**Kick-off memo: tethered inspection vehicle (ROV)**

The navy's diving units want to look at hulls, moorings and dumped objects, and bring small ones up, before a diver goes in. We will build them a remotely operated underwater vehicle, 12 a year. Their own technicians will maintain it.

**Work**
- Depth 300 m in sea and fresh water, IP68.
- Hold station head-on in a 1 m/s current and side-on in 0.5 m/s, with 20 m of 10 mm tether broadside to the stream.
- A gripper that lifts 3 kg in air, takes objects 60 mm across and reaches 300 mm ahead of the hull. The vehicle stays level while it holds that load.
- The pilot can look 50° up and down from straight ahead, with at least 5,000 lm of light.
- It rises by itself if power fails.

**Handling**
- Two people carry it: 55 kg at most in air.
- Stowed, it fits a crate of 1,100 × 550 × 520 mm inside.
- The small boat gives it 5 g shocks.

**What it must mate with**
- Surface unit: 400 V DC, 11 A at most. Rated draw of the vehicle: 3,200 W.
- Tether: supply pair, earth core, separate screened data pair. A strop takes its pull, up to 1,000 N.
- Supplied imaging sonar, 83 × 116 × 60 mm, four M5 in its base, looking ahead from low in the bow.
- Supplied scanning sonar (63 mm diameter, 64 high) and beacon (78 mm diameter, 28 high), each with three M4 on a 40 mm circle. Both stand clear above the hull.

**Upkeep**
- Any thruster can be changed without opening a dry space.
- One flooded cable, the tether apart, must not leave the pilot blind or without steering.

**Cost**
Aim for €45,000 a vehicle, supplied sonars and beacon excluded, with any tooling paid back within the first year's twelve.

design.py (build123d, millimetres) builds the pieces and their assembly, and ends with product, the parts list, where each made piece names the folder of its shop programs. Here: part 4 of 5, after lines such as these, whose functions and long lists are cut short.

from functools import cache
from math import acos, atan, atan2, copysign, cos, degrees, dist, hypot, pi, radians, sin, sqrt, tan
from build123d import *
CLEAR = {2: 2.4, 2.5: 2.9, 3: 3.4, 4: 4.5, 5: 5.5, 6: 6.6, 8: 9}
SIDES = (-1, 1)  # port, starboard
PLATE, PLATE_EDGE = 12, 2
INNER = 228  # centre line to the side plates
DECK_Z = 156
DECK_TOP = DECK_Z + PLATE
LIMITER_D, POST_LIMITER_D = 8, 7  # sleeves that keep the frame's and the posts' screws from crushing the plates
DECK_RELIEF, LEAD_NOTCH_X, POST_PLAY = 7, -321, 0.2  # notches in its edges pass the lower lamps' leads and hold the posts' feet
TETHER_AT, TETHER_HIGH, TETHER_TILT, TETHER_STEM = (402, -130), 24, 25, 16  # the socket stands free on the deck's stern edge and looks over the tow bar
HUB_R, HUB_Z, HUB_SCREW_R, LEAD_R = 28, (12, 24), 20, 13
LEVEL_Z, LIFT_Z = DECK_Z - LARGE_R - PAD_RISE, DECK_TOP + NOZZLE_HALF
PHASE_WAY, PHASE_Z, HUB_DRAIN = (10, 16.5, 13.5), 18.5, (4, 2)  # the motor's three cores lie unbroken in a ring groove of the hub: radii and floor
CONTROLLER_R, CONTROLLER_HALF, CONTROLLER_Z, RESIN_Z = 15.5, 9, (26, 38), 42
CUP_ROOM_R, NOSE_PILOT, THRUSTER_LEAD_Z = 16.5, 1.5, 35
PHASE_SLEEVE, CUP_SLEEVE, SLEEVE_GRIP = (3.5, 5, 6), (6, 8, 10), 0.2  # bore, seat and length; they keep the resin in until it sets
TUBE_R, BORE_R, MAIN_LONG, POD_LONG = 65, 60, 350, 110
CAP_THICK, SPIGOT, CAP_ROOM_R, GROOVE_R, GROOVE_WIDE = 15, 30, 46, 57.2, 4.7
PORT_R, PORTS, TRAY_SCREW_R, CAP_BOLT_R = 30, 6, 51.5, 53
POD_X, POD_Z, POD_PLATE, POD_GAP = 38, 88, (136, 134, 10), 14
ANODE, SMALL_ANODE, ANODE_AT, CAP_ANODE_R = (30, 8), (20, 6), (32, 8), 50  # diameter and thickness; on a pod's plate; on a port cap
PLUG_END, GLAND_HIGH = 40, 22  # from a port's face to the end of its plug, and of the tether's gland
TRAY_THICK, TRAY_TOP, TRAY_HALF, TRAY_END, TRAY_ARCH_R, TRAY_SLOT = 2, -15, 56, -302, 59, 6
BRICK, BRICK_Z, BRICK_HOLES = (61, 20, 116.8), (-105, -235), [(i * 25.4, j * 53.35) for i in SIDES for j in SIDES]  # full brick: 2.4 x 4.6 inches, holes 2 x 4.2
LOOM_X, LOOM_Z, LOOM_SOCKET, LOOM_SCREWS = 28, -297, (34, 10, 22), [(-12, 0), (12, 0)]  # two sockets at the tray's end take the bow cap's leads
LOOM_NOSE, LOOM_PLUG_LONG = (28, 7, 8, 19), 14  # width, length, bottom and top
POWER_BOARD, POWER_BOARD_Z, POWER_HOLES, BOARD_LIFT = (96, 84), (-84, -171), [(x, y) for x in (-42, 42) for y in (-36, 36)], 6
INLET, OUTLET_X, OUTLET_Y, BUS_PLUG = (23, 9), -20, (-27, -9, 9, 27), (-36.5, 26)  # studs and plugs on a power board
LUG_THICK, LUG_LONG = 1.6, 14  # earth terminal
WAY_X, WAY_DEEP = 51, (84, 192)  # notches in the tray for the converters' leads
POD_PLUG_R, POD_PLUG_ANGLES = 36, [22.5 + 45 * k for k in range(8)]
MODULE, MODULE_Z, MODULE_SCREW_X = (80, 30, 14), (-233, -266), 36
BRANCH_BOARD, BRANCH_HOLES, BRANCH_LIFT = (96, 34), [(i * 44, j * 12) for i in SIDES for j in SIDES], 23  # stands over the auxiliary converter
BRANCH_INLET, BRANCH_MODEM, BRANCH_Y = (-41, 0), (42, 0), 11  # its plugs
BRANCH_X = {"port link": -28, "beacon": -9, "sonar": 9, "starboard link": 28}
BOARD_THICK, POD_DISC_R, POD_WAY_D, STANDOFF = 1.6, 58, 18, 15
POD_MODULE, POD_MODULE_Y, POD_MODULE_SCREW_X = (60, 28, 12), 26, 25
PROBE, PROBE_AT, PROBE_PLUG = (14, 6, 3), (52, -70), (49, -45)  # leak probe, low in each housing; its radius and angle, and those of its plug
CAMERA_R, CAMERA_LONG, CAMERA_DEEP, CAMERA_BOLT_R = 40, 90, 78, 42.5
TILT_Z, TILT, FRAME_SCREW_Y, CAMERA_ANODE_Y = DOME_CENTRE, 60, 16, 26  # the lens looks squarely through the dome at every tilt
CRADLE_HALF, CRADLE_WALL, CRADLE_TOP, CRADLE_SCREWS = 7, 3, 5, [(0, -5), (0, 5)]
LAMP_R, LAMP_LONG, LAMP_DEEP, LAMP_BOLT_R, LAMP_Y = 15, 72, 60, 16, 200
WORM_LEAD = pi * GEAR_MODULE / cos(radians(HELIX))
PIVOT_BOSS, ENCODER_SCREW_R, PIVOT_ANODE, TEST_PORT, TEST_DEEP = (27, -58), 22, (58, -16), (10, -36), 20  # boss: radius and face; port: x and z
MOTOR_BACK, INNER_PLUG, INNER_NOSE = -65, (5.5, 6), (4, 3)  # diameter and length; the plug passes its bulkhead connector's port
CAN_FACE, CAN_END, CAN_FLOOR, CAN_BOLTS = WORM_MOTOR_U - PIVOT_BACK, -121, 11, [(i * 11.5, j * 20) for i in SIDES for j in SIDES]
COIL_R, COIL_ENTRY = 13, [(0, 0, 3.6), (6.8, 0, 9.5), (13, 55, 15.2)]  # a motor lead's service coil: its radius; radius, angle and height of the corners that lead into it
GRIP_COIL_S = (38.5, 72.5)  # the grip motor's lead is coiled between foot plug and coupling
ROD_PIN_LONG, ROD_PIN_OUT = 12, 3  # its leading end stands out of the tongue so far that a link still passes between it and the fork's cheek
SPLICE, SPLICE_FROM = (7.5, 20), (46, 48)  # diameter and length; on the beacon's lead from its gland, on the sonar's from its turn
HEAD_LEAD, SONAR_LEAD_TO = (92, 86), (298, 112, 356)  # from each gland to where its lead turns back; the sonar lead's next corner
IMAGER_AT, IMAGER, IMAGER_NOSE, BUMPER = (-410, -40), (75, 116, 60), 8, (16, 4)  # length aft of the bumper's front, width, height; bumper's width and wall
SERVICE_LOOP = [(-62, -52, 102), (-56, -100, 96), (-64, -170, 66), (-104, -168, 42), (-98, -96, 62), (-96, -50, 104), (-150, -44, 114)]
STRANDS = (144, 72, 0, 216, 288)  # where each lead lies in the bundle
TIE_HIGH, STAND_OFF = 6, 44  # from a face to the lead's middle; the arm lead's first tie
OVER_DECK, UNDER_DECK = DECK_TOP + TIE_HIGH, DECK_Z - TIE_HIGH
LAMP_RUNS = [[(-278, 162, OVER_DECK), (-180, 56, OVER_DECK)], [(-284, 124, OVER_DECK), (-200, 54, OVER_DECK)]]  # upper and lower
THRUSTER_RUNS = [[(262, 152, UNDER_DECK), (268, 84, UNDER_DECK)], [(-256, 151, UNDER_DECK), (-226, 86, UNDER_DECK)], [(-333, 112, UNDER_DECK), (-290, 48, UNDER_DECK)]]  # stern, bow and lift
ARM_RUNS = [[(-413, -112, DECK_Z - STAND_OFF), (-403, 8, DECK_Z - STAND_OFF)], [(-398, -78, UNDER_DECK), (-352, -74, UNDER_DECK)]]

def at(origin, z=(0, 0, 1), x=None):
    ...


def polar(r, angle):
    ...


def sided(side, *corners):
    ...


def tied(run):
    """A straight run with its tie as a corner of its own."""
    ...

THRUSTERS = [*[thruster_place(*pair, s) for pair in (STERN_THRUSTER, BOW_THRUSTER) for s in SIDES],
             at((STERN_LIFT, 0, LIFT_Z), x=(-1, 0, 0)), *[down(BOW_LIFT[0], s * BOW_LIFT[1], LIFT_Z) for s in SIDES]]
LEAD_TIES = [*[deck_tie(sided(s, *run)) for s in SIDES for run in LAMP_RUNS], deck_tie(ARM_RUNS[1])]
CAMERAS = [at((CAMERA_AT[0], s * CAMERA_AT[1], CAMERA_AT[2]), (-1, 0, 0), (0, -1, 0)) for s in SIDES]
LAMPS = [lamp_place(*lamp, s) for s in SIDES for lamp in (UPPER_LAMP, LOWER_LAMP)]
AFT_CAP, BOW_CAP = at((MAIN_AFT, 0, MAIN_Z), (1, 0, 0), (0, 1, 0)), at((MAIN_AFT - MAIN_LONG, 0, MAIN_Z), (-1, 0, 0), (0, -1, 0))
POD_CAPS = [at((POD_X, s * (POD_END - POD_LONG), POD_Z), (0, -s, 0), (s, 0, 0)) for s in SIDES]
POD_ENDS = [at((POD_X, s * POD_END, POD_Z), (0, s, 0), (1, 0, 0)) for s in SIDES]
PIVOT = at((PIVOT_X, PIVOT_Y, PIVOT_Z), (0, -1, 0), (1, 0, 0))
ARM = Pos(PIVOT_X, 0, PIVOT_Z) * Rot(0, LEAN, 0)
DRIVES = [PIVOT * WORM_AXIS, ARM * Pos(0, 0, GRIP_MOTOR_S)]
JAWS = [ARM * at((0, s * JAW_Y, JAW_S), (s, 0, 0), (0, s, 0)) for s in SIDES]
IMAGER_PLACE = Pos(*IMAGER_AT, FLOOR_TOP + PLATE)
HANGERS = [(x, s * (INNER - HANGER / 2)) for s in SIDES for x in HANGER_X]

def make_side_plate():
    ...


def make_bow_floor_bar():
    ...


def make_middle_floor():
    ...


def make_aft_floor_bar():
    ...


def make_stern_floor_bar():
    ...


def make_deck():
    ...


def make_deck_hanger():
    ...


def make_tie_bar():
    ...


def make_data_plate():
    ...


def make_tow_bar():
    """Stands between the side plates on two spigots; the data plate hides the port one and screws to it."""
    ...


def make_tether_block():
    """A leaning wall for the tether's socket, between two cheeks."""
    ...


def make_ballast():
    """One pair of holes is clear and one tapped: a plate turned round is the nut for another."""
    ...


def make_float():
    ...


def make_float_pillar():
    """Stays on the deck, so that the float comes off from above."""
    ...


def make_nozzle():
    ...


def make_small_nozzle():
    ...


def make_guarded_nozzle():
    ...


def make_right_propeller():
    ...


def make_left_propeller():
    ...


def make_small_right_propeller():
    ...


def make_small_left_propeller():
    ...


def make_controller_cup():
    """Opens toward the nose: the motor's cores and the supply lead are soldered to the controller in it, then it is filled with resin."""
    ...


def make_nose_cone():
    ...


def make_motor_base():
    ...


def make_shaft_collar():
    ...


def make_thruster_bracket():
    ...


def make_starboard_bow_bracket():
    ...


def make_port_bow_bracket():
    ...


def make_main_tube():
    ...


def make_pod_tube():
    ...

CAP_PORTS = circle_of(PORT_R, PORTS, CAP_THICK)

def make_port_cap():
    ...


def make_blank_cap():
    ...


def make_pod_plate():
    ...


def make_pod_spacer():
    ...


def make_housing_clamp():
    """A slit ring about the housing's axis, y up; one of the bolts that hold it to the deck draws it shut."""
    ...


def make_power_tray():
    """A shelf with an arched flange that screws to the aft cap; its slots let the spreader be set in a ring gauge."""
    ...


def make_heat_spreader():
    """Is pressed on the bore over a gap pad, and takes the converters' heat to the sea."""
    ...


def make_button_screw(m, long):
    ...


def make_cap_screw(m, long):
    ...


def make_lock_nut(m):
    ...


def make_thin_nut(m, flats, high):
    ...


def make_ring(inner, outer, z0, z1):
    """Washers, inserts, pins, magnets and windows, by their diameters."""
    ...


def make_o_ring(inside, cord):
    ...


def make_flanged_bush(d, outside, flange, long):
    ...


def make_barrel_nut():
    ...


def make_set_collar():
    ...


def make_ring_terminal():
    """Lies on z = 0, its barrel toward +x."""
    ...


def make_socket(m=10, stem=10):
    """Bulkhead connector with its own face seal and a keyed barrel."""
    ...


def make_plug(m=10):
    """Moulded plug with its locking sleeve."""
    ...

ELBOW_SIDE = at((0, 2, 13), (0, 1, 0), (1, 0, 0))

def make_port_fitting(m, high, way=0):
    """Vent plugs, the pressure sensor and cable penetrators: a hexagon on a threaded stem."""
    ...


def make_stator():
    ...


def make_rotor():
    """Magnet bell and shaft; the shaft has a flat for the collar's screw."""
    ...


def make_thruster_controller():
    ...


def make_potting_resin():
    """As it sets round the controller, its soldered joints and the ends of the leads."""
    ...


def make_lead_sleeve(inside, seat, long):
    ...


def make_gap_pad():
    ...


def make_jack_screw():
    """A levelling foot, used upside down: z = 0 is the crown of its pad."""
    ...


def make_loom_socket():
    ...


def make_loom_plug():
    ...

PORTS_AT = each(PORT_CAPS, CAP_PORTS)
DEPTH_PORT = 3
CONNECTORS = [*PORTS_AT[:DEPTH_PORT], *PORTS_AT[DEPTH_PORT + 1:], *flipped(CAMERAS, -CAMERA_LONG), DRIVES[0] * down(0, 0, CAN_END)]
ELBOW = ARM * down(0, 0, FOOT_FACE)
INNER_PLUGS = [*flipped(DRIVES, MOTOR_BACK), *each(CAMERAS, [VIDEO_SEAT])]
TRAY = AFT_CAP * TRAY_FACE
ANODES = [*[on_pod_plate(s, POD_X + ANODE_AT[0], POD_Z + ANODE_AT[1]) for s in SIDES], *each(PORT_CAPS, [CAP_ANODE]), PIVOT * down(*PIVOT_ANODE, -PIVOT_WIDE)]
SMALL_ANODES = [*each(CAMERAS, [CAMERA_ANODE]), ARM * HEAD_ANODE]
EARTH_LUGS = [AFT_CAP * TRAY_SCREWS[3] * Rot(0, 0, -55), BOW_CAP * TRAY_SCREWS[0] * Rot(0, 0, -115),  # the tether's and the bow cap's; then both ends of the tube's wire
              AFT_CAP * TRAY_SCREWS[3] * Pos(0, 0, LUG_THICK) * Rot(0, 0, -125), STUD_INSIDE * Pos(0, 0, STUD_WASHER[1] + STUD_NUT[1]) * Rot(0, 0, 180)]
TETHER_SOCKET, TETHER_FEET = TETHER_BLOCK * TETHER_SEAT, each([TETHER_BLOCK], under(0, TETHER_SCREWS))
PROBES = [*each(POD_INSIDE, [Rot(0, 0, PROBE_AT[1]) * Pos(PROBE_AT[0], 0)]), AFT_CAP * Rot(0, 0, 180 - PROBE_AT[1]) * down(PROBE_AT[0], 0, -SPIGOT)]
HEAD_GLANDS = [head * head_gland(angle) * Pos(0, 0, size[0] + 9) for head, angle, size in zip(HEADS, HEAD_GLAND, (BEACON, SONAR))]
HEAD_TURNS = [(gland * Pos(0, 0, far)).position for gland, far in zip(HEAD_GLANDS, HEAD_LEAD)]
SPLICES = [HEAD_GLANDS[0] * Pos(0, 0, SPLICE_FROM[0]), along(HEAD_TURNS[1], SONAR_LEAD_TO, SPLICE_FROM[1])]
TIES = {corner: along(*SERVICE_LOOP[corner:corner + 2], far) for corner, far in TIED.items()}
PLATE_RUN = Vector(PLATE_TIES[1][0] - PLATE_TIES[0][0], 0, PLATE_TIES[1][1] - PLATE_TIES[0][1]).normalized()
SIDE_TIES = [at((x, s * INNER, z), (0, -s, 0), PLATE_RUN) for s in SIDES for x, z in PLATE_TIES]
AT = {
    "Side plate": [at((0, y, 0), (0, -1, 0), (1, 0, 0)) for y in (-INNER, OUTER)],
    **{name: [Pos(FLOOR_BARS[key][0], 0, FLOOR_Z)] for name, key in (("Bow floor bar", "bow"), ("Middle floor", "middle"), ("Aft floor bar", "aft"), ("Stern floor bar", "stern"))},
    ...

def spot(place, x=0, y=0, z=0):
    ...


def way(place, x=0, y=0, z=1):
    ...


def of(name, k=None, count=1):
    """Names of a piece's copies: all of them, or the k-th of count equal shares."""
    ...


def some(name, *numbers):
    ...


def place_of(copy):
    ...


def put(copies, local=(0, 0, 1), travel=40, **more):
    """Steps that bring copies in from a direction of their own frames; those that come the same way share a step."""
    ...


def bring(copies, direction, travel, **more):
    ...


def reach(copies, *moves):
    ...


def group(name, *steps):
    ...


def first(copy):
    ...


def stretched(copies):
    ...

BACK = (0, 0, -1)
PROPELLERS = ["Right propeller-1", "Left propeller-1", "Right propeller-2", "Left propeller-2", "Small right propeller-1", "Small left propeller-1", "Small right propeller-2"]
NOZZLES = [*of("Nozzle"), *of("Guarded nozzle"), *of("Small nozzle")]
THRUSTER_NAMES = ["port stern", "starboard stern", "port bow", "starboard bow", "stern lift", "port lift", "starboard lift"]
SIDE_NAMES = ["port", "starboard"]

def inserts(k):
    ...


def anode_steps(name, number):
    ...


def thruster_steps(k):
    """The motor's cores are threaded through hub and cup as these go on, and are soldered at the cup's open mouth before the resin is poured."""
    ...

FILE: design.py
def cap_steps(k, *inside):
    """A cap with its seals, its connectors and what hangs on it."""
    sockets = [c for c in of("Socket") if any(place_of(c) is p for p in PORTS_AT[k * PORTS:(k + 1) * PORTS])]
    middle = ["Tether gland-1", "Depth sensor-1"] if k == 0 else [f"Vent plug-{k}"]
    return group(f"cap {k + 1}", first(f"Port cap-{k + 1}"), stretched(of("Cap O-ring", k, 6)), put(middle + sockets), anode_steps("Anode", k + 3), *inside)


def main_housing_steps():
    """The tray goes in with its jack run down. The jack is tightened, the tube's earth wire is put on its stud and the bow cap's leads are plugged in at the open bow mouth."""
    up, under_tray = way(TRAY), way(TRAY, *BACK)
    earth = lambda screw, *lugs: [step for copy in (*some("Earth terminal", *lugs), f"Earth screw-{screw}") for step in put([copy])]
    stud = put(["Earth stud-1"], travel=20) + put(["Earth washer-1"], travel=15) + put(["Earth stud nut-1"], travel=15)
    tray = group("tray", first("Power tray-1"), put(of("Board standoff") + of("Branch standoff"), BACK), put(["Auxiliary converter-1", "Tether modem-1"]), put(some("Module screw", 1, 2, 3, 4)),
                 put(of("Loom socket")), put(of("Loom socket screw")), put(of("Converter"), BACK), bring(["Heat spreader-1"], under_tray, 40), put(of("Converter screw")),
                 bring(["Gap pad-1"], under_tray, 30), bring([*of("Power board"), "Branch board-1"], up, 40), put(of("Power board screw") + of("Branch board screw")),
                 put(["Jack nut-1"]), put(["Jack screw-1"], travel=60))
    return group("main housing", first("Main tube-1"), put(["Housing clamp-1"], BACK, 70), put(["Housing clamp-2"], travel=70), stud,
                 cap_steps(0, earth(1, 1, 3), put(["Leak probe-3"]), tray, bring(["@tray"], way(AFT_CAP, *BACK), 40), put(of("Tray screw"), travel=15)), bring(["@cap 1"], way(AFT_CAP), 330), put(of("Cap screw", 0, 6)),
                 put(["Earth terminal-4"], travel=12), put(["Earth lock nut-1"], travel=12),
                 put(of("Loom plug"), (0, 1, 0), 70), cap_steps(1, earth(2, 2)), bring(["@cap 2"], way(BOW_CAP), 50), put(of("Cap screw", 1, 6)))


def pod_steps(k):
    modules = of("Arm driver") if k == 0 else ["Computer-1", "Inertial unit-1"]
    shelf = group(f"shelf {k + 1}", first(f"Pod tray-{k + 1}"), put(modules), put(of("Module screw", k + 1, 3)), put(of("Leak probe", k, 3)))
    inside = [put(of("Pod standoff", 2 * k, 4)), shelf, bring([f"@shelf {k + 1}"], way(POD_CAPS[k], *BACK), 40), put(of("Pod standoff", 2 * k + 1, 4)),
              put(of("Pod board", k, 2)), put(of("Pod board screw", k, 2))]
    outward = way(POD_ENDS[k])
    return group(f"pod {k + 1}", first(f"Pod tube-{k + 1}"), cap_steps(k + 2, *inside), bring([f"@cap {k + 3}"], way(POD_CAPS[k]), 90), put(of("Cap screw", k + 2, 6)),
                 group(f"pod end {k + 1}", first(f"Blank cap-{k + 1}"), stretched(of("Cap O-ring", k + 4, 6))), bring([f"@pod end {k + 1}"], outward, 50), put(of("Cap screw", k + 4, 6)),
                 bring(of("Pod plate", k, 2), outward, 30), put(of("Pod plate screw", k, 2)), put(of("Pod tie screw", k, 2)), anode_steps("Anode", k + 1))


def camera_steps(k):
    """The socket goes in first; its lead reaches through the frame's foot to the encoder while the frame is still outside."""
    mine = lambda name: of(name, k, 2)
    ahead, servo_side = way(CAMERAS[k]), way(CAMERAS[k], 1, 0, 0)
    cradle = group(f"cradle {k + 1}", first(*mine("Camera cradle")), put(mine("Camera module")), put(mine("Camera module screw")))
    return group(f"camera {k + 1}", first(*mine("Camera body")), put([f"Socket-{4 * PORTS + k}"]),
                 group(f"tilt {k + 1}", first(*mine("Camera frame")), cradle, bring([f"@cradle {k + 1}"], ahead, 40), put(mine("Tilt pin")),
                       bring(mine("Tilt servo") + mine("Tilt servo output"), servo_side, 30), put(mine("Video encoder"), (-1, 0, 0)), put(mine("Tapping screw")), put([f"Inner plug-{k + 3}"], travel=10)),
                 bring([f"@tilt {k + 1}"], ahead, 90), put(mine("Camera frame screw"), travel=100), put(mine("Dome O-ring")), put(mine("Dome")), put(mine("Camera bezel"), travel=60),
                 put(mine("Dome screw")), anode_steps("Small anode", k + 1), put([f"Plug-{4 * PORTS + k}"]))


def lamp_steps(k):
    mine = lambda name: of(name, k, 4)
    mount = f"{('Upper', 'Lower')[k % 2]} lamp mount-{k // 2 + 1}"
    lamp = group(f"lamp {k + 1}", first(*mine("Lamp body")), put(mine("LED engine"), travel=60), put(mine("Lamp penetrator")), put(mine("Lamp O-ring")), put(mine("Lamp window")),
                 put(mine("Lamp bezel")), put(mine("Lamp bezel screw")))
    return group(f"light {k + 1}", first(mount), put(mine("Lamp collar"), (-1, 0, 0)), lamp, bring([f"@lamp {k + 1}"], way(LAMPS[k]), 90), put(mine("Lamp clamp screw"), travel=50))


def side_steps(k):
    inboard = [0, -SIDES[k], 0]
    return group(f"{SIDE_NAMES[k]} side", first(f"Side plate-{k + 1}"), lamp_steps(2 * k), lamp_steps(2 * k + 1), bring([f"@light {2 * k + 1}"], inboard, 40),
                 bring([f"@light {2 * k + 2}"], inboard, 40), put(of("Lamp mount screw", k, 2)), put(of("Screw sleeve", k, 2) + of("Post sleeve", k, 2)),
                 put(of("Lead tie")[len(LEAD_TIES):][2 * k:2 * k + 2], travel=15),
                 *([put(["Data plate-1"]), put(of("Data plate screw")), put(of("Data plate nut"))] if k == 0 else []))


def side_screws(k):
    return put(of("Floor washer", k, 2)) + put(of("Floor screw", k, 2) + of("Frame screw", k, 2) + of("Pod screw", k, 2), travel=60)


def cartridge_steps(k, shaft):
    mine = lambda name: of(name, k, 2)
    rings = list(zip(mine("Drive bearing outer"), mine("Drive bearing inner")))
    ahead, behind = way(DRIVES[k]), way(DRIVES[k], *BACK)
    motor = group(f"gear motor {k + 1}", first(*mine("Motor plate")), bring(mine("Gear motor") + mine("Gear motor shaft"), behind, 30), put(mine("Gear motor screw")))
    return group(f"cartridge {k + 1}", first(*mine("Bearing carrier")), *[bring(list(pair), behind, 30) for pair in rings[::-1]], bring([shaft], ahead, 40), put(mine("Drive nut"), BACK, 15),
                 put(mine("Bearing spacer"), BACK, 15), motor, bring([f"@gear motor {k + 1}"], behind, 30), *([put(of("Worm cartridge screw"), travel=60)] if k == 0 else []))


def pitch_steps():
    """The shaft enters its seals tail first, over its own lead-in. The can's lead is plugged into the motor before the can goes over it."""
    port, inboard, aft = way(PIVOT), way(PIVOT, *BACK), way(DRIVES[0], *BACK)
    carrier = group("carrier", first("Seal carrier-1"), bring(["Output bearing outer-1", "Output bearing inner-1"], inboard, 20), put(["Inner shaft seal-1"]), put(["Backing ring-1"]),
                    put(["Outer shaft seal-1"]), stretched(["Carrier O-ring-1"]))
    shaft = group("output", first("Pitch shaft-1"), put(of("Stop pin")), put(["Encoder magnet-1"], BACK), carrier, bring(["@carrier"], inboard, 70),
                  group("wheel", first("Worm wheel-1"), put(["Tolerance ring-1"])), bring(["@wheel"], inboard, 45),
                  bring(["Tail bearing inner-1", "Tail bearing outer-1"], inboard, 20), stretched(["Shaft circlip-1"]))
    can = group("can", first("Motor can-1"), stretched(["Can O-ring-1"]), put([f"Socket-{len(CONNECTORS)}"]), put([f"Plug-{len(CONNECTORS)}"]))
    return group("pitch drive", first("Pitch housing-1"), bring(["Worm bush-1"], aft, 120), shaft, bring(["@output"], port, 70), put(of("Carrier screw")),
                 cartridge_steps(0, "Worm-1"), bring(["@cartridge 1"], aft, 115, lead=WORM_LEAD, at=spot(DRIVES[0])), put(["Inner plug-1"], travel=15),
                 can, bring(["@can"], aft, 80), put(of("Can screw"), travel=60), put(["Pitch encoder-1"]), put(of("Encoder screw")), put(["Test plug-1"], travel=20), anode_steps("Anode", len(ANODES)))


def arm_steps():
    """The rod's pin is pressed through one link while a slotted anvil in the fork backs the rod's tongue and stops the pin; the other link then goes over the pin's end.
    The lower half is built aside with the elbow's lead hanging out of its coupling, and is plugged into the motor before the halves meet."""
    up, below = way(ARM), way(ARM, *BACK)
    rows = of("Tube screw")
    head = group("head", first("Gripper head-1"), stretched(["Arm O-ring-4", *of("Rod seal")]), put(["Rod wiper-1"]), put(of("Gripper head screw")))
    pads = (of("Wide grip pad"), of("Narrow grip pad"))
    jaws = [step for k, name in enumerate(("Single jaw-1", "Double jaw-1"))
            for step in (*group(f"finger {k + 1}", first(name), put(pads[k], (-1, 0, 0), 15)), *bring([f"@finger {k + 1}"], way(JAWS[k], 1, 0, 0), 40),
                         *put([f"Link pin-{k + 1}"]), *put([f"Jaw pin-{k + 1}"], travel=50))]
    foot = group("foot", first("Foot plug-1"), stretched(["Arm O-ring-1"]), put(["Elbow O-ring-1"], travel=10), put(["Elbow socket-1", "Elbow nut-1"]))
    lower = group("lower half", first("Lower tube-1"), foot, bring(["@foot"], below, 80), put(rows[:6]),
                  group("coupling", first("Tube coupling-1"), stretched(some("Arm O-ring", 2, 3))), bring(["@coupling"], up, 40), put(rows[6:12]))
    return group("arm", first("Upper tube-1"), cartridge_steps(1, "Lead screw-1"), bring(["@cartridge 2"], below, 150), put(of("Grip cartridge screw"), travel=80),
                 put(["Push rod-1"], travel=50), head, bring(["@head"], up, 70), put(rows[18:]), bring(["Jaw link-2"], up, 40), put(["Rod pin-1"], travel=30),
                 reach(["Jaw link-1"], way(ARM, -ROD_PIN_OUT, 0, 0), way(ARM, z=40)), jaws, put(of("Jaw pin nut")), put(["Pin plug-1"]), anode_steps("Small anode", len(SMALL_ANODES)),
                 put(["Inner plug-2"], travel=25), lower, bring(["@lower half"], below, 40), put(rows[12:18]), put(["Arm saddle-1"], BACK), put(of("Arm saddle screw")))


def deck_steps():
    above, below = [0, 0, 1], [0, 0, -1]
    steps = [first("Deck-1"), put(of("Deck hanger")), put(of("Deck washer")[:len(HANGERS)]), put(of("Hanger foot screw")),
             put(of("Float pillar")), put(of("Float washer", 1, 2)), put(of("Pillar screw")), put([*of("Lead tie")[:len(LEAD_TIES)], *of("Thruster lead tie"), "Stand-off tie-1"], travel=15),
             group("tether", first("Tether block-1"), put(of("Tether block insert")), put(["Tether socket-1"]), put(["Tether socket nut-1"], travel=20), put(["Tether dummy plug-1"])),
             bring(["@tether"], above, 30), put(of("Tether block washer")), put(of("Tether block screw"))]
    for k in range(2):
        steps += [group(f"rest {k + 1}", first(f"Camera saddle-{k + 1}"), put(of("Saddle insert", k, 2))), bring([f"@rest {k + 1}"], above, 30)]
    steps += [put(of("Camera saddle washer")), put(of("Camera saddle screw"))]
    steps += [thruster_steps(4), bring(["@thruster 5"], above, 110)]
    steps += [put(of("Deck washer")[len(HANGERS):]), put(of("Bracket bolt"), travel=60), put(of("Bracket nut")), main_housing_steps(), bring(["@main housing"], above, 90),
              put(of("Clamp washer")), put(of("Clamp bolt"), travel=75), put(of("Clamp nut"))]
    for k in range(4):
        steps += [thruster_steps(k), bring([f"@thruster {k + 1}"], below, 60)]
    steps += [put(of("Thruster washer")), put(of("Thruster screw"))]
    for k in (5, 6):
        steps += [thruster_steps(k), bring([f"@thruster {k + 1}"], above, 110)]
    steps += [put(of("Bow bracket screw"), travel=60), pitch_steps(), bring(["@pitch drive"], below, 40), put(of("Pitch housing washer", 0, 2)), put(of("Pitch housing screw", 0, 2))]
    for k in range(2):
        steps += [camera_steps(k), bring([f"@camera {k + 1}"], above, 60)]
    return group("deck", *steps, stretched(of("Camera band")))


def mast_steps(k):
    post_name, bracket, head = (("Beacon post-1", "Beacon bracket-1", "Beacon-1"), ("Sonar post-1", "Sonar bracket-1", "Scanning sonar-1"))[k]
    lugs = put(of("Lug screw"), travel=15) if k == 0 else []
    return [*group(f"mast {k + 1}", first(post_name), put([bracket]), put(of("Post top screw", k, 2)), lugs, group(f"acoustic head {k + 1}", first(head), put(of("Case screw", k, 2), travel=15)),
                   bring([f"@acoustic head {k + 1}"], [0, 0, 1], 40), put(of("Head screw", k, 2))),
            *bring([f"@mast {k + 1}"], [0, 0, 1], 170), *put(of("Post screw", k, 2))]


def plug_steps():
    """The main housing's plugs come from above, the pods' through the forward windows."""
    plugs, mate = of("Plug"), 10
    aft, bow, port, starboard = (plugs[max(k * PORTS - 1, 0):(k + 1) * PORTS - 1] for k in range(4))
    return [*reach(aft, [mate + 6, 0, 0], [0, 0, 160]), *reach(bow, [-mate, 0, 0], [0, 0, 160]), *reach(port, [0, mate, 0], [-170, 0, 0], [0, -260, 0]),
            *reach(starboard, [0, -mate, 0], [-170, 0, 0], [0, 260, 0]), *reach(plugs[-1:], [0, -mate, 0], [-100, 0, 0])]


def float_steps():
    return [*put(["Float-1"], travel=160), *put(of("Float washer", 0, 2), travel=20), *put(of("Float bolt"))]


def order():
    port = [0, -1, 0]
    steps = [side_steps(1), first("@starboard side"), bring(["Bow floor bar-1", "Middle floor-1", "Aft floor bar-1", "Stern floor bar-1", *of("Tie bar")], port, 40), put(of("Barrel nut")),
             put(of("Ballast", 0, 2)), put(of("Ballast", 1, 2), BACK), put(of("Ballast washer")), put(of("Ballast screw")),
             bring(of("Pod spacer", 1, 2), port, 20), pod_steps(1), reach(["@pod 2"], [0, 0, 4], [0, -20, 0], [0, 0, 150]), deck_steps(), bring(["@deck"], port, 480), side_screws(1),
             put(of("Pitch housing washer", 1, 2)), put(of("Pitch housing screw", 1, 2)),
             put(["Imager block-1"], (-1, 0, 0), 200), group("imager", first("Imaging sonar-1"), put(["Sonar bumper-1"], (-1, 0, 0))), bring(["@imager"], [-1, 0, 0], 200), put(of("Imager screw")),
             group("tow", first("Tow bar-1"), put(["Tow collar-2"], BACK, 240), put(["Tow collar-1"], travel=240), put(of("Tow collar screw"))), reach(["@tow"], [0, -PLATE - 1, 0], [80, 0, 0])]
    steps += [pod_steps(0), bring(["@pod 1"], port, 200), bring(of("Pod spacer", 0, 2), port, 20), side_steps(0), bring(["@port side"], port, 80), side_screws(0), put(["Tow bar screw-1"]),
              arm_steps(), reach(["@arm"], [0, -6, 0], [-100, 0, 0]), put(of("Flange screw"), travel=30), plug_steps(), float_steps(), mast_steps(0), mast_steps(1),
              [{"put": of("Cable splice"), "in_place": "threaded"}, {"put": of("Cable tie"), "in_place": "tied"}]]
    return [s for part in steps for s in part]


def joins():
    """The controllers are bonded with heat-conducting epoxy and potted, the grip pads are bonded with rubber-to-metal adhesive, and gap pad and leak probes have adhesive backs."""
    pairs = []
    for k in range(7):
        base, cup, sleeves = f"Motor base-{k + 1}", f"Controller cup-{k + 1}", of("Lead sleeve", k, 7)
        pairs += [[c, NOZZLES[k], "press"] for c in inserts(k)] + [[c, base, "press"] for c in of("Thruster bush", k, 7) + sleeves[:1]] + [[c, cup, "press"] for c in of("Cup sleeve", k, 7) + sleeves[1:]]
        pairs += [[f"Thruster stator-{k + 1}", base, "glue"], [f"Thruster controller-{k + 1}", cup, "glue"], [f"Potting resin-{k + 1}", cup, "glue"]]
    for n in (1, 2):
        pairs += [[c, f"Camera saddle-{n}", "press"] for c in of("Saddle insert", n - 1, 2)]
        pairs += [[f"Camera band-{n}", f"Camera body-{n}", "clamp"], [f"Camera band-{n}", f"Camera saddle-{n}", "clamp"], [f"Housing clamp-{n}", "Main tube-1", "clamp"]]
        pairs += [[f"Tilt pin-{n}", f"Camera cradle-{n}", "glue"], [f"Tilt servo output-{n}", f"Camera cradle-{n}", "press"]]
        pairs += [[f"Stop pin-{n}", "Pitch shaft-1", "press"], [f"Loom plug-{n}", f"Loom socket-{n}", "press"], [f"Leak probe-{n}", f"Pod tray-{n}", "glue"]]
    for n in (1, 2, 3, 4):
        pairs += [[f"LED engine-{n}", f"Lamp body-{n}", "glue"], [f"Lamp collar-{n}", f"Lamp body-{n}", "clamp"]]
    pairs += [[c, "Power tray-1", "press"] for c in of("Board standoff") + of("Branch standoff")] + [[c, "Tether block-1", "press"] for c in of("Tether block insert")]
    pairs += [[c, seat, "press"] for c, seat in zip(of("Inner plug"), of("Gear motor") + of("Video encoder"))]
    pairs += [[c, seat, "press"] for c, seat in zip(of("Lead tie"), ["Deck-1"] * len(LEAD_TIES) + some("Side plate", 1, 1, 2, 2))] + [[c, "Deck-1", "press"] for c in (*of("Thruster lead tie"), "Stand-off tie-1")]
    pairs += [[c, "Seal carrier-1", "press"] for c in ("Outer shaft seal-1", "Inner shaft seal-1", "Output bearing outer-1")]
    return pairs + [["Tolerance ring-1", "Worm wheel-1", "press"], ["Tolerance ring-1", "Pitch shaft-1", "press"], ["Encoder magnet-1", "Pitch shaft-1", "glue"], ["Worm bush-1", "Pitch housing-1", "press"],
                    ["Gap pad-1", "Heat spreader-1", "glue"], ["Leak probe-3", "Port cap-1", "glue"], ["Tail bearing inner-1", "Pitch shaft-1", "press"], ["Rod wiper-1", "Gripper head-1", "press"],
                    ["Drive nut-1", "Worm-1", "glue"], ["Drive nut-2", "Lead screw-1", "glue"],  # screwed on with thread-locking compound
                    ["Sonar bumper-1", "Imaging sonar-1", "press"], ["Rod pin-1", "Push rod-1", "press"], ["Link pin-1", "Single jaw-1", "press"], ["Link pin-2", "Double jaw-1", "press"],
                    ["Wide grip pad-1", "Single jaw-1", "glue"], *[[c, "Double jaw-1", "glue"] for c in of("Narrow grip pad")]]


def bodies():
    spindle = lambda k, shaft: [shaft, *[c for name in ("Gear motor shaft", "Drive bearing inner", "Drive nut") for c in of(name, k, 2)]]
    whole = ("Pitch shaft", "Worm wheel", "Tolerance ring", "Output bearing inner", "Tail bearing inner", "Shaft circlip", "Encoder magnet", "Stop pin", "Arm saddle", "Flange screw",
             "Arm saddle screw", "Lower tube", "Upper tube", "Foot plug", "Tube coupling", "Gripper head", "Arm O-ring", "Tube screw", "Elbow socket", "Rod seal", "Rod wiper", "Jaw pin", "Jaw pin nut",
             "Grip cartridge screw", "Pin plug", "Gripper head screw", "Elbow nut", "Elbow O-ring")
    shared = ("Gear motor", "Gear motor screw", "Motor plate", "Bearing carrier", "Bearing spacer", "Drive bearing outer")
    return {"frame": ["Deck-1"],
            "arm": [*[c for name in whole for c in of(name)], *[c for name in shared for c in of(name, 1, 2)], *[of(name)[-1] for name in ("Plug", "Small anode", "Small anode screw")], "Inner plug-2"],
            "worm": spindle(0, "Worm-1"), "lead screw": spindle(1, "Lead screw-1"), "rod": ["Push rod-1", "Rod pin-1"],
            "port jaw": ["Single jaw-1", "Link pin-1", *of("Wide grip pad")], "starboard jaw": ["Double jaw-1", "Link pin-2", *of("Narrow grip pad")], "port link": ["Jaw link-1"], "starboard link": ["Jaw link-2"],
            **{f"{side} camera": [c for name in ("Camera cradle", "Camera module", "Camera module screw", "Tilt servo output", "Tilt pin") for c in of(name, k, 2)] for k, side in enumerate(SIDE_NAMES)},
            **{f"{name} propeller": [PROPELLERS[k], *[c for piece in ("Thruster rotor", "Shaft collar", "Collar screw", "Propeller screw") for c in of(piece, k, 7)]] for k, name in enumerate(THRUSTER_NAMES)}}


def hinge(name, base, moves, place, axis=(0, 0, 1), **more):
    return {"name": name, "type": "hinge", "on": base, "moves": moves, "at": spot(place), "axis": way(place, *axis), **more}


def thrust(*turns):
    """Degrees for the seven propellers."""
    return {f"{name} thruster": turn_by for name, turn_by in zip(THRUSTER_NAMES, turns)}


# ---------------------------------------------------------------- cables

BLACK_LEAD, ORANGE_LEAD, RED_WIRE, GREY_WIRE = "black rubber", "#e8600f plastic", "red plastic", "grey plastic"
EARTH_WIRE, ETHERNET = "#9ac020 plastic", "blue plastic"


def point(place, x=0, y=0, z=0):
    return (place * Pos(x, y, z)).position


def out_of(place, z, clear):
    """A cable's end on a place's axis, and its first corner."""
    return [point(place, z=z), point(place, z=z + clear)]


def cable(d, finish, *corners, body="frame", first=None, widest=70):
    """A cable by its corners, each rounded as far as its neighbours allow. first: the body of its first end, if another."""
    spots = [Vector(c) for c in corners]
    runs = [b - a for a, b in zip(spots, spots[1:])]
    ways = [r.normalized() for r in runs]
    bends = [0, *[tan(radians(a.get_angle(b)) / 2) for a, b in zip(ways, ways[1:])], 0]
    room = [r.length / max(a + b, 1e-6) for r, a, b in zip(runs, bends, bends[1:])]
    through = [(spots[0], ways[0])]
    for here, before, after, bend, *radii in zip(spots[1:], ways, ways[1:], bends[1:], room, room[1:]):
        radius = min(*radii, widest)
        middle = here + (after - before).normalized() * radius * (hypot(1, bend) - 1) if bend > 0.3 else None
        through += [(here - before * radius * bend, before), *([(middle, (before + after).normalized())] if middle else []), (here + after * radius * bend, after)]
    through = [a for a, b in zip(through, [*through[1:], (spots[-1], None)]) if (a[0] - b[0]).length > d or a is through[0]]
    through = [through[0], *[t for t in through[1:] if (t[0] - spots[0]).length > d], (spots[-1], ways[-1])]
    return {"d": d, "finish": finish, "through": [[first if first and k == 0 else body, [round(v, 2) for v in p], [round(v, 4) for v in w]] for k, (p, w) in enumerate(through)]}


def strand(corners, angle, radius=4.8, up=(0, 0, 1)):
    """The corners of one cable in a bundle."""
    spots = [Vector(c) for c in corners]
    ways = [(b - a).normalized() for a, b in zip(spots, spots[1:])]
    aside = ways[0].cross(Vector(up)).normalized()
    offset, points = (aside * cos(radians(angle)) + aside.cross(ways[0]) * sin(radians(angle))) * radius, []
    for here, before, after in zip(spots, [ways[0], *ways], [*ways, ways[-1]]):
        mitre = before + after
        offset -= before * (offset.dot(mitre) / before.dot(mitre))
        points.append(here + offset)
    return points


def from_plug(cap, k, clear=21):
    return out_of(cap * CAP_PORTS[k], PLUG_END, clear)


def from_socket(cap, k, clear=14):
    return out_of(cap * CAP_PORTS[k], -10, -clear)


def thruster_cables():
    """Each motor's three cores run unbroken from its potted stator into the controller's resin."""
    lead = lambda k, clear: [point(THRUSTERS[k], r, 0, THRUSTER_LEAD_Z) for r in (CONTROLLER_HALF, HUB_R - 1, clear)]
    stern, bow, lift = map(tied, THRUSTER_RUNS)
    routes = [[*lead(4, 61), (304, 6, 198), (280, 30, 203), point(AFT_CAP * CAP_PORTS[0], z=PLUG_END)]]
    for k, s in enumerate(SIDES):
        routes += [[*lead(k, UNDER_DECK - LEVEL_Z), *sided(s, *stern, (271, 50, 134), (271, 15, 134)), *from_plug(AFT_CAP, 4 + k)[::-1]],
                   [*lead(2 + k, UNDER_DECK - LEVEL_Z), *sided(s, *bow, (-220, 56, 142), (-232, 15, 132)), *from_plug(BOW_CAP, 5 - k)[::-1]],
                   [*lead(5 + k, 48), *sided(s, (-338, 138, UNDER_DECK), *lift, (-240, 30, 146)), *from_plug(BOW_CAP, 3 * k, 30)[::-1]]]
    cores = [(LEAD_R, 0, 2), *[(*polar(LEAD_R, a), PHASE_Z) for a in range(0, 181, 45)], (-LEAD_R, 0, CONTROLLER_Z[1])]
    phases = [cable(1.6, BLACK_LEAD, *[point(t, *p) for p in strand(cores, a, 0.93, (1, 0, 0))], widest=5.5) for t in THRUSTERS for a in (0, 120, 240)]
    return [*[cable(6, BLACK_LEAD, *route, widest=22) for route in routes], *phases]


def tether_whip():
    """Moulded to the tether's socket; it lies on the deck, clear of the lift thruster."""
    return cable(8, BLACK_LEAD, *out_of(AFT_CAP, CAP_THICK - 10, 86), (292, -62, 184), (322, -130, 178), *out_of(TETHER_SOCKET, -TETHER_STEM, -24)[::-1], widest=40)


def head_cables():
    inboard = lambda s, k: [*sided(s, (236, 208, 222), (276, 196, 208), (272, 130, 194), (270, 62, 229)), *from_plug(AFT_CAP, k, 20)[::-1]]
    return [cable(5, BLACK_LEAD, HEAD_GLANDS[0].position, point(SPLICES[0], z=SPLICE[1]), HEAD_TURNS[0], (199, -206, 336), (199, -208, 250), *inboard(-1, 2), widest=40),
            cable(5, BLACK_LEAD, HEAD_GLANDS[1].position, HEAD_TURNS[1], *out_of(SPLICES[1], 0, SPLICE[1]), SONAR_LEAD_TO, (280, 152, 352), (250, 184, 344), (228, 208, 298), *inboard(1, 1), widest=40)]


def pod_cables():
    """Each pod serves the lamps and the camera of its side; the port one also the arm, the starboard one the imaging sonar."""
    routes = []
    bundle = [p for n, corner in enumerate(SERVICE_LOOP) for p in ([corner, TIES[n].position] if n in TIES else [corner])]
    for k, s in enumerate(SIDES):
        ports = (1, 2, 0, 3, 5) if s < 0 else (1, 2, 3, 0, 4)  # link, camera, upper lamp, lower lamp, pitch motor or imager
        lamp = lambda n, clear: [point(LAMPS[2 * k + n], z=z) for z in (-45, -LAMP_LONG - 16, -LAMP_LONG - 16 - clear)]
        eyes = [point(tie, z=TIE_HIGH) for tie in SIDE_TIES[2 * k:2 * k + 2]]
        notch = [(LEAD_NOTCH_X, INNER - DECK_RELIEF / 2, z) for z in (196, DECK_TOP, DECK_Z, 134)]
        ahead = [[*sided(s, (-250, 44, 120), (-252, 44, 196)), *from_plug(BOW_CAP, 1 + k, 36)[::-1]],
                 [*sided(s, (-244, 56, 112), (-242, 60, 180)), *out_of(CAMERAS[k], -CAMERA_LONG - PLUG_END, -60)[::-1]],
                 [*sided(s, (-178, 56, 130), *tied(LAMP_RUNS[0])[::-1], (-296, 182, 205)), eyes[1] + PLATE_RUN * 16, *eyes[::-1], eyes[0] - PLATE_RUN * 21, *sided(s, (-386, 216, 252)), *lamp(0, 8)[::-1]],
                 [*sided(s, (-198, 54, 122), *tied(LAMP_RUNS[1])[::-1], (-300, 150, 184), *notch, (-350, 222, 122)), *lamp(1, 14)[::-1]],
                 [(-190, -20, 112), (-204, 66, 94), *out_of(DRIVES[0], CAN_END - PLUG_END, -18)[::-1]] if s < 0 else
                 [(-190, 16, 74), *out_of(IMAGER_PLACE * at((0, 20, IMAGER[2] / 2), (1, 0, 0)), IMAGER[0] + 14, 50)[::-1]]]
        for n, (port, rest) in enumerate(zip(ports, ahead)):
            plug, corner = from_plug(POD_CAPS[k], port, 17)
            fan = Vector(min(corner.X - 36, -22), corner.Y, corner.Z + (corner.X - POD_X) * 0.3 + 6)
            loop = strand(bundle, STRANDS[n]) if s < 0 else [Vector(-90, 14 + 7 * n, 108 - 4 * n)]
            routes.append(cable(5, ORANGE_LEAD if n in (0, 1, 4) or (s, n) == (-1, 2) else BLACK_LEAD, plug, corner, fan, *loop, *rest, widest=50))
    port_plug, starboard_plug = from_plug(POD_CAPS[0], 4, 17), from_plug(POD_CAPS[1], 5, 17)
    slack = [(-468, -100, 60), (-445, -137, 74), (-428, -150, 106), *tied(ARM_RUNS[0]), (-400, 8, 145), *tied(ARM_RUNS[1]), (-300, -50, 112)]
    return [*routes, cable(5, BLACK_LEAD, point(ELBOW * ELBOW_SIDE, z=PLUG_END), *slack, (-120, -12, 40), (0, -7, 44), *port_plug[::-1], first="arm", widest=45),
            cable(4, BLACK_LEAD, point(PIVOT, 12, 0, PIVOT_BOSS[1] - 7), (-366, 111, 94), (-336, 78, 70), (-240, 40, 52), (0, 7, 44), *starboard_plug[::-1])]


def coiled(d, finish, start, end, turns):
    """A lead wound loosely in the bow cap's hollow, so that the cap draws 120 clear of the tube; start and end are its first and last two corners."""
    (r0, a0), (r1, a1) = [(hypot(p.X, p.Y), degrees(atan2(p.Y, p.X))) for p in (start[1], end[0])]
    sweep = (a1 - a0 - 360 * turns + 180) % 360 + 360 * turns - 180
    steps = round(sweep / 50)
    coil = [Vector(*polar(min(r0, 40) + (r1 - min(r0, 40)) * t, a0 + sweep * t), start[1].Z + (end[0].Z - start[1].Z) * t) for t in (k / steps for k in range(1, steps))]
    return cable(d, finish, *[point(BOW_CAP, *p) for p in (*start, *coil, *end)])


def service_coil(place, high, eighths):
    """A motor's lead from a place along its axis, wound once or more round it on the way."""
    (_, start, low), lead_in = COIL_ENTRY[-1], COIL_ENTRY[:-1]
    ring = [(COIL_R, start + 45 * k, low + (high - 2 * low) * k / eighths) for k in range(eighths + 1)]
    lead_out = [(r, 2 * start + 45 * eighths, high - z) for r, _, z in lead_in[::-1]]
    return [point(place, *polar(r, angle), z) for r, angle, z in ((0, 0, 0), *lead_in, *ring, *lead_out, (0, 0, high))]


def motor_wires():
    """The coils let the can and the arm's lower half be drawn off until fingers reach the inner plugs."""
    tail = MOTOR_BACK - INNER_PLUG[1]
    grip = [point(ELBOW, z=-10), *service_coil(ARM * Pos(0, 0, GRIP_COIL_S[0]), GRIP_COIL_S[1] - GRIP_COIL_S[0], 8), point(DRIVES[1], z=tail)]
    return [cable(2.5, BLACK_LEAD, *service_coil(DRIVES[0] * Pos(0, 0, CAN_END + 10), tail - CAN_END - 10, 11)), cable(2.5, BLACK_LEAD, *grip, body="arm")]

def bow_cap_wires():
    """Each loom plug takes two thrusters and one pod's link; the port one also takes the cap's earth."""
    back = -MAIN_LONG - LOOM_Z + LOOM_SOCKET[1] / 2 + LOOM_PLUG_LONG
    to_plug = lambda x, high: [Vector(x, TRAY_TOP + high, z) for z in (back + 12, back)]
    wires = []
    for side, ports in zip((1, -1), ((0, 5, 1), (3, 4, 2))):
        for port, dx, d, finish in zip(ports, (0, 9, -9), (4, 4, 3), (BLACK_LEAD, BLACK_LEAD, GREY_WIRE)):
            wires.append(coiled(d, finish, out_of(CAP_PORTS[port], -10, -17), to_plug(side * (LOOM_X + dx), 10), 1))
    lug = BOW_CAP.inverse() * EARTH_LUGS[1]
    return [*wires, coiled(3, EARTH_WIRE, [point(lug, LUG_LONG + x, 0, 2) for x in (0, 16)], to_plug(LOOM_X + 4, 18), 1)]


def main_housing_wires():
    shelf = lambda x, deep, high: point(TRAY, x, deep, high)
    low, board = -TRAY_THICK - BRICK[1] / 2, BOARD_LIFT + BOARD_THICK
    ends = [-z + s * BRICK[2] / 2 for z in BRICK_Z for s in SIDES]
    tether = out_of(AFT_CAP, CAP_THICK - 10, -12)
    on_modem = lambda x, high: [shelf(x, -MODULE_Z[1] - 6, z) for z in (high, MODULE[2])]
    on_converter = lambda s: [shelf(s * x, -MODULE_Z[0] - 4, MODULE[2] - 2) for x in (WAY_X + 2, MODULE[0] / 2 - 8)]
    on_branch = lambda x, y, high: [shelf(x, y - MODULE_Z[0], z) for z in (high, BRANCH_LIFT + BOARD_THICK)]
    on_loom = lambda s, dx, high: [shelf(s * (LOOM_X + dx), -LOOM_Z, z) for z in (high, LOOM_SOCKET[2])]
    outlet = lambda b, n, high: [shelf(OUTLET_X, OUTLET_Y[n] - POWER_BOARD_Z[b], z) for z in (board, high)]
    wires = [cable(3, RED_WIRE, *tether, shelf(0, 28, low), shelf(0, ends[0], low)), cable(3, RED_WIRE, shelf(0, ends[1], low), shelf(0, ends[2], low)),
             cable(2, ETHERNET, *[point(AFT_CAP, 2.7, 0, z) for z in (CAP_THICK - 10, -7)], shelf(4, 44, 40), *on_modem(2, 44), widest=15),
             cable(2, RED_WIRE, *tether, shelf(-2, 44, 36), shelf(44, 204, 38), shelf(WAY_X + 2, -MODULE_Z[0] - 4, 34), *on_converter(1), widest=15),
             cable(3, RED_WIRE, *on_converter(-1)[::-1], shelf(-WAY_X - 2, 214, 30), shelf(-44, 212, 46), *on_branch(*BRANCH_INLET, 48), widest=15)]
    for z in POWER_BOARD_Z:
        for s, finish in zip(SIDES, (RED_WIRE, BLACK_LEAD)):
            deep = WAY_DEEP[POWER_BOARD_Z.index(z)] + s * 4
            wires.append(cable(4, finish, shelf(BRICK[0] / 2, deep, low), shelf(WAY_X, deep, low), shelf(WAY_X, deep, 28), shelf(INLET[0], s * INLET[1] - z, 28), shelf(INLET[0], s * INLET[1] - z, board)))
    for n, port in enumerate((4, 5, 0)):
        wires.append(cable(4, BLACK_LEAD, *outlet(0, n, 28 + 6 * n), shelf(-14 + 14 * n, 28, 22 + 2 * n), *from_socket(AFT_CAP, port, 10)[::-1], widest=20))
    for n, (s, dx) in enumerate(((1, 0), (1, 8), (-1, 0), (-1, 8))):
        wires.append(cable(4, BLACK_LEAD, *outlet(1, n, 64 - 5 * n), *on_loom(s, dx, 58 - dx / 2), widest=20))
    for s, port, head, link in zip(SIDES, (2, 1), ("beacon", "sonar"), ("port link", "starboard link")):
        wires += [cable(2, RED_WIRE, *from_socket(AFT_CAP, port, 60), *on_branch(BRANCH_X[head], BRANCH_Y, 47), widest=15), cable(2, GREY_WIRE, *from_socket(AFT_CAP, port, 40), *on_modem(8 * s, 53), widest=15),
                  cable(3, RED_WIRE, *on_loom(s, -6, 48)[::-1], *on_branch(BRANCH_X[link], BRANCH_Y, 48), widest=15),
                  cable(2.5, ETHERNET, *on_loom(s, -14, 34)[::-1], *on_modem(14 * s, 34), widest=15), cable(2, GREY_WIRE, *on_loom(s, -10, 34)[::-1], *on_modem(18 * s, 34), widest=15)]
    for b, z in enumerate(POWER_BOARD_Z):
        x, high = -35 + 2 * b, 41 - 4 * b
        wires.append(cable(2, GREY_WIRE, *[shelf(BUS_PLUG[0], BUS_PLUG[1] - z, h) for h in (board, high)], shelf(x, BUS_PLUG[1] - z + 16, high), shelf(x, 250, high), *on_modem(-30 + 8 * b, high), widest=10))
    probe = [point(PROBES[2], -PROBE[1] / 2 - x, 0, PROBE[2] / 2) for x in (0, 16)]
    wires.append(cable(1.2, GREY_WIRE, *probe, point(AFT_CAP, 18, 4, -18), shelf(26, 40, 30), shelf(34, 90, 46), *on_modem(24, 46), widest=15))
    wires.append(cable(3, EARTH_WIRE, tether[0], point(AFT_CAP, z=-10), point(EARTH_LUGS[0], LUG_LONG + 18, 0, 2), point(EARTH_LUGS[0], LUG_LONG, 0, 2)))
    lugs = [[point(lug, LUG_LONG + x, 0, 2) for x in (0, clear)] for lug, clear in zip(EARTH_LUGS[2:], (18, 11))]
    wires.append(cable(3, EARTH_WIRE, *lugs[0], shelf(-47, 36, -10), shelf(-47, 313, -10), shelf(-53, 313, 15), *lugs[1][::-1], widest=15))
    return [*wires, cable(2, GREY_WIRE, *from_socket(AFT_CAP, DEPTH_PORT, 10), shelf(-24, 32, 28), shelf(-40, 90, 44), shelf(-37, 244, 45), *on_modem(-26, 45), widest=15),
            cable(2, RED_WIRE, *on_branch(*BRANCH_MODEM, 42)[::-1], *on_modem(29, 42), widest=15)]


def pod_wires(k):
    """Power and RS-485 pass through the middle of tray and board, and plug into the board's far face. The Ethernet pairs stay on the cap's side of the tray."""
    cap, face, top = POD_CAPS[k], -SPIGOT - 2 * STANDOFF - TRAY_THICK - BOARD_THICK, POD_MODULE[2] - SPIGOT - STANDOFF
    on_module = lambda s, x, high: [point(cap, x, s * POD_MODULE_Y - 6, top), point(cap, x, s * POD_MODULE_Y - 6, top + high)]
    to_board = lambda a, high: [point(cap, *polar(r, a), z) for r, z in ((5.5, high), (5.5, face - 26), (POD_PLUG_R, face - 26), (POD_PLUG_R, face))]
    arm_ports = {4: 1, 5: -1} if k == 0 else {}
    angles = dict(zip((0, 1, "a", 2, 3, 4, "b", 5), POD_PLUG_ANGLES))
    wires = [cable(2.5, GREY_WIRE, *from_socket(cap, n, 10), *to_board(angles[n], -26)) for n in range(PORTS) if n not in arm_ports]
    wires += [cable(2.5, BLACK_LEAD, *from_socket(cap, n, 8), *on_module(s, 10 * (2 * n - 9), 9)[::-1]) for n, s in arm_ports.items()]
    if k == 0:
        wires.append(cable(2.5, ETHERNET, *from_socket(cap, 2), *from_socket(cap, 1)[::-1]))
    else:
        wires += [cable(2.5, ETHERNET, *from_socket(cap, n), *on_module(-1, x, 14)[::-1]) for n, x in ((1, 8), (2, -12), (4, 16))]
    rim = [point(cap, *polar(POD_DISC_R + 1, PROBE_AT[1]), z) for z in (-SPIGOT - 5, face - 14)]
    wires.append(cable(1.2, GREY_WIRE, *[point(PROBES[k], -2, 0, z) for z in (PROBE[2], 10)], *rim, *[point(cap, *polar(*PROBE_PLUG), z) for z in (face - 14, face)]))
    return [*wires, *[cable(2, RED_WIRE, *on_module(s, 0, 14), *to_board(angles[name], top + 14)) for s, name in ((1, "a"), (-1, "b"))]]


def camera_wires(k):
    """The socket's lead lies in a loop, so that the frame draws out of the body before it is unplugged."""
    inside = lambda *corners: [point(CAMERAS[k], *c) for c in corners]
    return [cable(2.5, GREY_WIRE, *inside((0, 0, 10 - CAMERA_LONG), (0, 0, -64), (6, 22, -58), (4, 25, -22), (20, 17, -22)), *out_of(INNER_PLUGS[2 + k], INNER_PLUG[1], 29)[::-1]),
            cable(1.5, RED_WIRE, *inside((-18, 13, -42), (16, 13, -42), (16, 2, -28), (16, 2, TILT_Z - 18))),
            cable(1, GREY_WIRE, *inside((0, 0, TILT_Z + CRADLE_TOP), (0, 0, -14), (3, 9, -32), (3, -4, -52), (-4, -13, -40), (-18, -13, -40)), first=f"{SIDE_NAMES[k]} camera")]


# Rails and what they feed
# 400 V DC, 11 A: from the surface unit by the tether to its socket on the deck, by the whip through the aft cap's gland, then to the three converters.
#   The surface unit holds the fuse, the insulation monitor and the latching stop button, whose contactor cuts this rail and so every drive.
#   The tether's earth core ends on the earth screw of the aft cap. The tray is screwed to that cap, a wire runs from that screw to the main tube's stud, and the bow cap
#   has a wire to the loom plug's shell; these points are dry and are masked from the anodising.
# 48 V, 2 x 64 A: each converter feeds one power board by 6 mm2 PTFE wire, and gives 47 A with four thrusters at peak. The aft board's 15 A fuses serve the three
#   stern thrusters (one outlet is spare), the forward board's the four bow thrusters, through the loom plugs. Each lead has two 10 A poles for plus and two for minus
#   in its socket and plug. Each thruster's controller is potted in its cup, takes 8.3 A (11.7 A at peak) and commands by RS-485 in the same black lead, and stops its motor
#   1 s after the last command.
# 24 V, 10 A: from the auxiliary converter, which does not hang on the thrusters' supply, to the branch board. That feeds the modem through a 1 A fuse, and each lead that
#   goes into the sea through an electronic fuse: port link 6.3 A (it takes 5.5), starboard link 3.3 A (2.6), beacon and scanning sonar 0.6 A (0.2). With any one of them
#   shorted the rail gives 9.4 A at most; that branch shuts off and tries again, and the others stay up.
#   Port pod board: two lamps (MOSFET outputs, 0.6 A each), camera with its encoder and tilt servo, and the two arm drivers (2 A each behind 2.5 A fuses, 5 A peak in the phases),
#   whose leads carry phases and Hall signals to the pitch and grip motors; each phase has two poles of the inner plug. Worm and lead screw lock themselves, so there are no brakes.
#   Starboard pod board: two lamps, camera, imaging sonar, computer and inertial unit.
# 5 V, 0.5 A: made on each pod board for its controller and leak probe, and for the pitch encoder. The depth sensor and the main housing's leak probe hang on the modem's sensor ports.
# Data: the modem has a screened twisted pair of its own in whip and tether, which meets no supply wire.
#   Link, camera and imager leads have 2 poles for 24 V, 2 for RS-485 and 4 for Ethernet, which passes no pod board. The port camera's pairs run from its socket
#   straight to the link's, and on to the modem's switch. The starboard camera, the imaging sonar and the starboard link meet at the computer's switch.
#   The modem is the master of six RS-485 buses, which the computer reaches by Ethernet: one to each pod through its loom socket, one to each power board, one to the beacon and one
#   to the scanning sonar. Each port is isolated, and its lead has A, B and a common, which ends on the return of the supply that feeds that bus.
def cables():
    inside = [*main_housing_wires(), *bow_cap_wires(), *pod_wires(0), *pod_wires(1), *camera_wires(0), *camera_wires(1), *motor_wires()]
    return [tether_whip(), *thruster_cables(), *head_cables(), *pod_cables(), *inside]


if __name__ == "__main__":
    assembly = Compound(children=[
        *[p * make_side_plate() for p in AT["Side plate"]],  # Side plate
        *[p * make_bow_floor_bar() for p in AT["Bow floor bar"]],  # Bow floor bar
        *[p * make_middle_floor() for p in AT["Middle floor"]],  # Middle floor
        *[p * make_aft_floor_bar() for p in AT["Aft floor bar"]],  # Aft floor bar
        *[p * make_stern_floor_bar() for p in AT["Stern floor bar"]],  # Stern floor bar
        *[p * make_barrel_nut() for p in AT["Barrel nut"]],  # Barrel nut
        *[p * make_ring(6.4, 12, 0, 1.6) for p in AT["Floor washer"]],  # Floor washer
        *[p * make_button_screw(6, 45) for p in AT["Floor screw"]],  # Floor screw
        *[p * make_deck() for p in AT["Deck"]],  # Deck
        *[p * make_deck_hanger() for p in AT["Deck hanger"]],  # Deck hanger
        *[p * make_ring(6.4, 18, 0, 1.6) for p in AT["Deck washer"]],  # Deck washer
        *[p * make_button_screw(6, 25) for p in AT["Hanger foot screw"]],  # Hanger foot screw
        *[p * make_button_screw(6, 25) for p in AT["Frame screw"]],  # Frame screw
        *[p * make_ring(6.4, LIMITER_D, -PLATE, 0) for p in AT["Screw sleeve"]],  # Screw sleeve
        *[p * make_tie_bar() for p in AT["Tie bar"]],  # Tie bar
        *[p * make_data_plate() for p in AT["Data plate"]],  # Data plate
        *[p * make_button_screw(4, 20) for p in AT["Data plate screw"]],  # Data plate screw
        *[p * make_lock_nut(4) for p in AT["Data plate nut"]],  # Data plate nut
        *[p * make_button_screw(4, 10) for p in AT["Tow bar screw"]],  # Tow bar screw
        *[p * make_tow_bar() for p in AT["Tow bar"]],  # Tow bar
        *[p * make_set_collar() for p in AT["Tow collar"]],  # Tow collar
        *[p * make_ring(0, 6, -6, 0) for p in AT["Tow collar screw"]],  # Tow collar screw
        *[p * make_tether_block() for p in AT["Tether block"]],  # Tether block
        *[p * make_ring(4, 5, -8, 0) for p in AT["Tether block insert"]],  # Tether block insert
        *[p * make_ring(4.3, 12, 0, 1) for p in AT["Tether block washer"]],  # Tether block washer
        *[p * make_button_screw(4, 20) for p in AT["Tether block screw"]],  # Tether block screw
        *[p * make_socket(16, TETHER_STEM) for p in AT["Tether socket"]],  # Tether socket
        *[p * make_thin_nut(16, 24, 8) for p in AT["Tether socket nut"]],  # Tether socket nut
        *[p * make_plug(16) for p in AT["Tether dummy plug"]],  # Tether dummy plug
        *[p * make_ballast() for p in AT["Ballast"]],  # Ballast
        *[p * make_ring(5.3, 10, 0, 1) for p in AT["Ballast washer"]],  # Ballast washer
        *[p * make_button_screw(5, 25) for p in AT["Ballast screw"]],  # Ballast screw
        *[p * make_float() for p in AT["Float"]],  # Float
        *[p * make_float_pillar() for p in AT["Float pillar"]],  # Float pillar
        *[p * make_ring(8.4, 24, 0, 2) for p in AT["Float washer"]],  # Float washer
        *[p * make_cap_screw(8, 20) for p in AT["Float bolt"]],  # Float bolt
        *[p * make_button_screw(8, 30) for p in AT["Pillar screw"]],  # Pillar screw
        *[p * make_nozzle() for p in AT["Nozzle"]],  # Nozzle
        *[p * make_guarded_nozzle() for p in AT["Guarded nozzle"]],  # Guarded nozzle
        *[p * make_small_nozzle() for p in AT["Small nozzle"]],  # Small nozzle
        *[p * make_right_propeller() for p in AT["Right propeller"]],  # Right propeller
        *[p * make_left_propeller() for p in AT["Left propeller"]],  # Left propeller
        *[p * make_small_left_propeller() for p in AT["Small left propeller"]],  # Small left propeller
        *[p * make_small_right_propeller() for p in AT["Small right propeller"]],  # Small right propeller
        *[p * make_motor_base() for p in AT["Motor base"]],  # Motor base
        *[p * make_stator() for p in AT["Thruster stator"]],  # Thruster stator
        *[p * make_rotor() for p in AT["Thruster rotor"]],  # Thruster rotor
        *[p * make_nose_cone() for p in AT["Nose cone"]],  # Nose cone
        *[p * make_ring(4, 5, -8, 0) for p in AT["Nozzle insert"]],  # Nozzle insert
        *[p * make_flanged_bush(6, 8, 12, 8) for p in AT["Thruster bush"]],  # Thruster bush
        *[p * make_lead_sleeve(*PHASE_SLEEVE) for p in AT["Lead sleeve"]],  # Lead sleeve
        *[p * make_shaft_collar() for p in AT["Shaft collar"]],  # Shaft collar
        *[p * make_ring(0, 3, -4, 0) for p in AT["Collar screw"]],  # Collar screw
        *[p * make_cap_screw(3, 10) for p in AT["Propeller screw"]],  # Propeller screw
        *[p * make_thruster_controller() for p in AT["Thruster controller"]],  # Thruster controller
        *[p * make_controller_cup() for p in AT["Controller cup"]],  # Controller cup
        *[p * make_lead_sleeve(*CUP_SLEEVE) for p in AT["Cup sleeve"]],  # Cup sleeve
        *[p * make_potting_resin() for p in AT["Potting resin"]],  # Potting resin
        *[p * make_cap_screw(3, 45) for p in AT["Nose screw"]],  # Nose screw
        *[p * make_ring(4.3, 12, 0, 1) for p in AT["Thruster washer"]],  # Thruster washer
        *[p * make_button_screw(4, 20) for p in AT["Thruster screw"]],  # Thruster screw
        *[p * make_thruster_bracket() for p in AT["Thruster bracket"]],  # Thruster bracket
        *[p * make_port_bow_bracket() for p in AT["Port bow bracket"]],  # Port bow bracket
        *[p * make_starboard_bow_bracket() for p in AT["Starboard bow bracket"]],  # Starboard bow bracket
        *[p * make_button_screw(4, 25) for p in AT["Bow bracket screw"]],  # Bow bracket screw
        *[p * make_button_screw(4, 12) for p in AT["Bracket screw"]],  # Bracket screw
        *[p * make_button_screw(6, 30) for p in AT["Bracket bolt"]],  # Bracket bolt
        *[p * make_lock_nut(6) for p in AT["Bracket nut"]],  # Bracket nut
        *[p * make_main_tube() for p in AT["Main tube"]],  # Main tube
        *[p * make_pod_tube() for p in AT["Pod tube"]],  # Pod tube
        *[p * make_port_cap() for p in AT["Port cap"]],  # Port cap
        *[p * make_blank_cap() for p in AT["Blank cap"]],  # Blank cap
        *[p * make_o_ring(114, 3.5) for p in AT["Cap O-ring"]],  # Cap O-ring
        *[p * make_button_screw(4, 12) for p in AT["Cap screw"]],  # Cap screw
        *[p * make_socket() for p in AT["Socket"]],  # Socket
        *[p * make_plug() for p in AT["Plug"]],  # Plug
        *[p * make_port_fitting(16, GLAND_HIGH, 8) for p in AT["Tether gland"]],  # Tether gland
        *[p * make_port_fitting(16, 14) for p in AT["Vent plug"]],  # Vent plug
        *[p * make_port_fitting(10, 18) for p in AT["Depth sensor"]],  # Depth sensor
        *[p * make_housing_clamp() for p in AT["Housing clamp"]],  # Housing clamp
        *[p * make_ring(6.4, 12, 0, 1.6) for p in AT["Clamp washer"]],  # Clamp washer
        *[p * make_cap_screw(6, 65) for p in AT["Clamp bolt"]],  # Clamp bolt
        *[p * make_lock_nut(6) for p in AT["Clamp nut"]],  # Clamp nut
        *[p * make_pod_plate() for p in AT["Pod plate"]],  # Pod plate
        *[p * make_cap_screw(5, 16) for p in AT["Pod plate screw"]],  # Pod plate screw
        *[p * make_pod_spacer() for p in AT["Pod spacer"]],  # Pod spacer
        *[p * make_button_screw(6, 35) for p in AT["Pod screw"]],  # Pod screw
        *[p * make_button_screw(4, 8) for p in AT["Pod tie screw"]],  # Pod tie screw
        *[p * make_ring(CLEAR[6], ANODE[0], 0, ANODE[1]) for p in AT["Anode"]],  # Anode
        *[p * make_button_screw(6, 16) for p in AT["Anode screw"]],  # Anode screw
        *[p * make_ring(CLEAR[4], SMALL_ANODE[0], 0, SMALL_ANODE[1]) for p in AT["Small anode"]],  # Small anode
        *[p * make_button_screw(4, 10) for p in AT["Small anode screw"]],  # Small anode screw
        *[p * make_power_tray() for p in AT["Power tray"]],  # Power tray
        *[p * make_heat_spreader() for p in AT["Heat spreader"]],  # Heat spreader
        *[p * make_gap_pad() for p in AT["Gap pad"]],  # Gap pad
        *[p * make_jack_screw() for p in AT["Jack screw"]],  # Jack screw
        *[p * make_thin_nut(6, 10, 3.2) for p in AT["Jack nut"]],  # Jack nut
        *[p * make_loom_socket() for p in AT["Loom socket"]],  # Loom socket
        *[p * make_loom_plug() for p in AT["Loom plug"]],  # Loom plug
        *[p * make_button_screw(3, 6) for p in AT["Loom socket screw"]],  # Loom socket screw
        *[p * make_cap_screw(4, 10) for p in AT["Tray screw"]],  # Tray screw
        *[p * make_ring_terminal() for p in AT["Earth terminal"]],  # Earth terminal
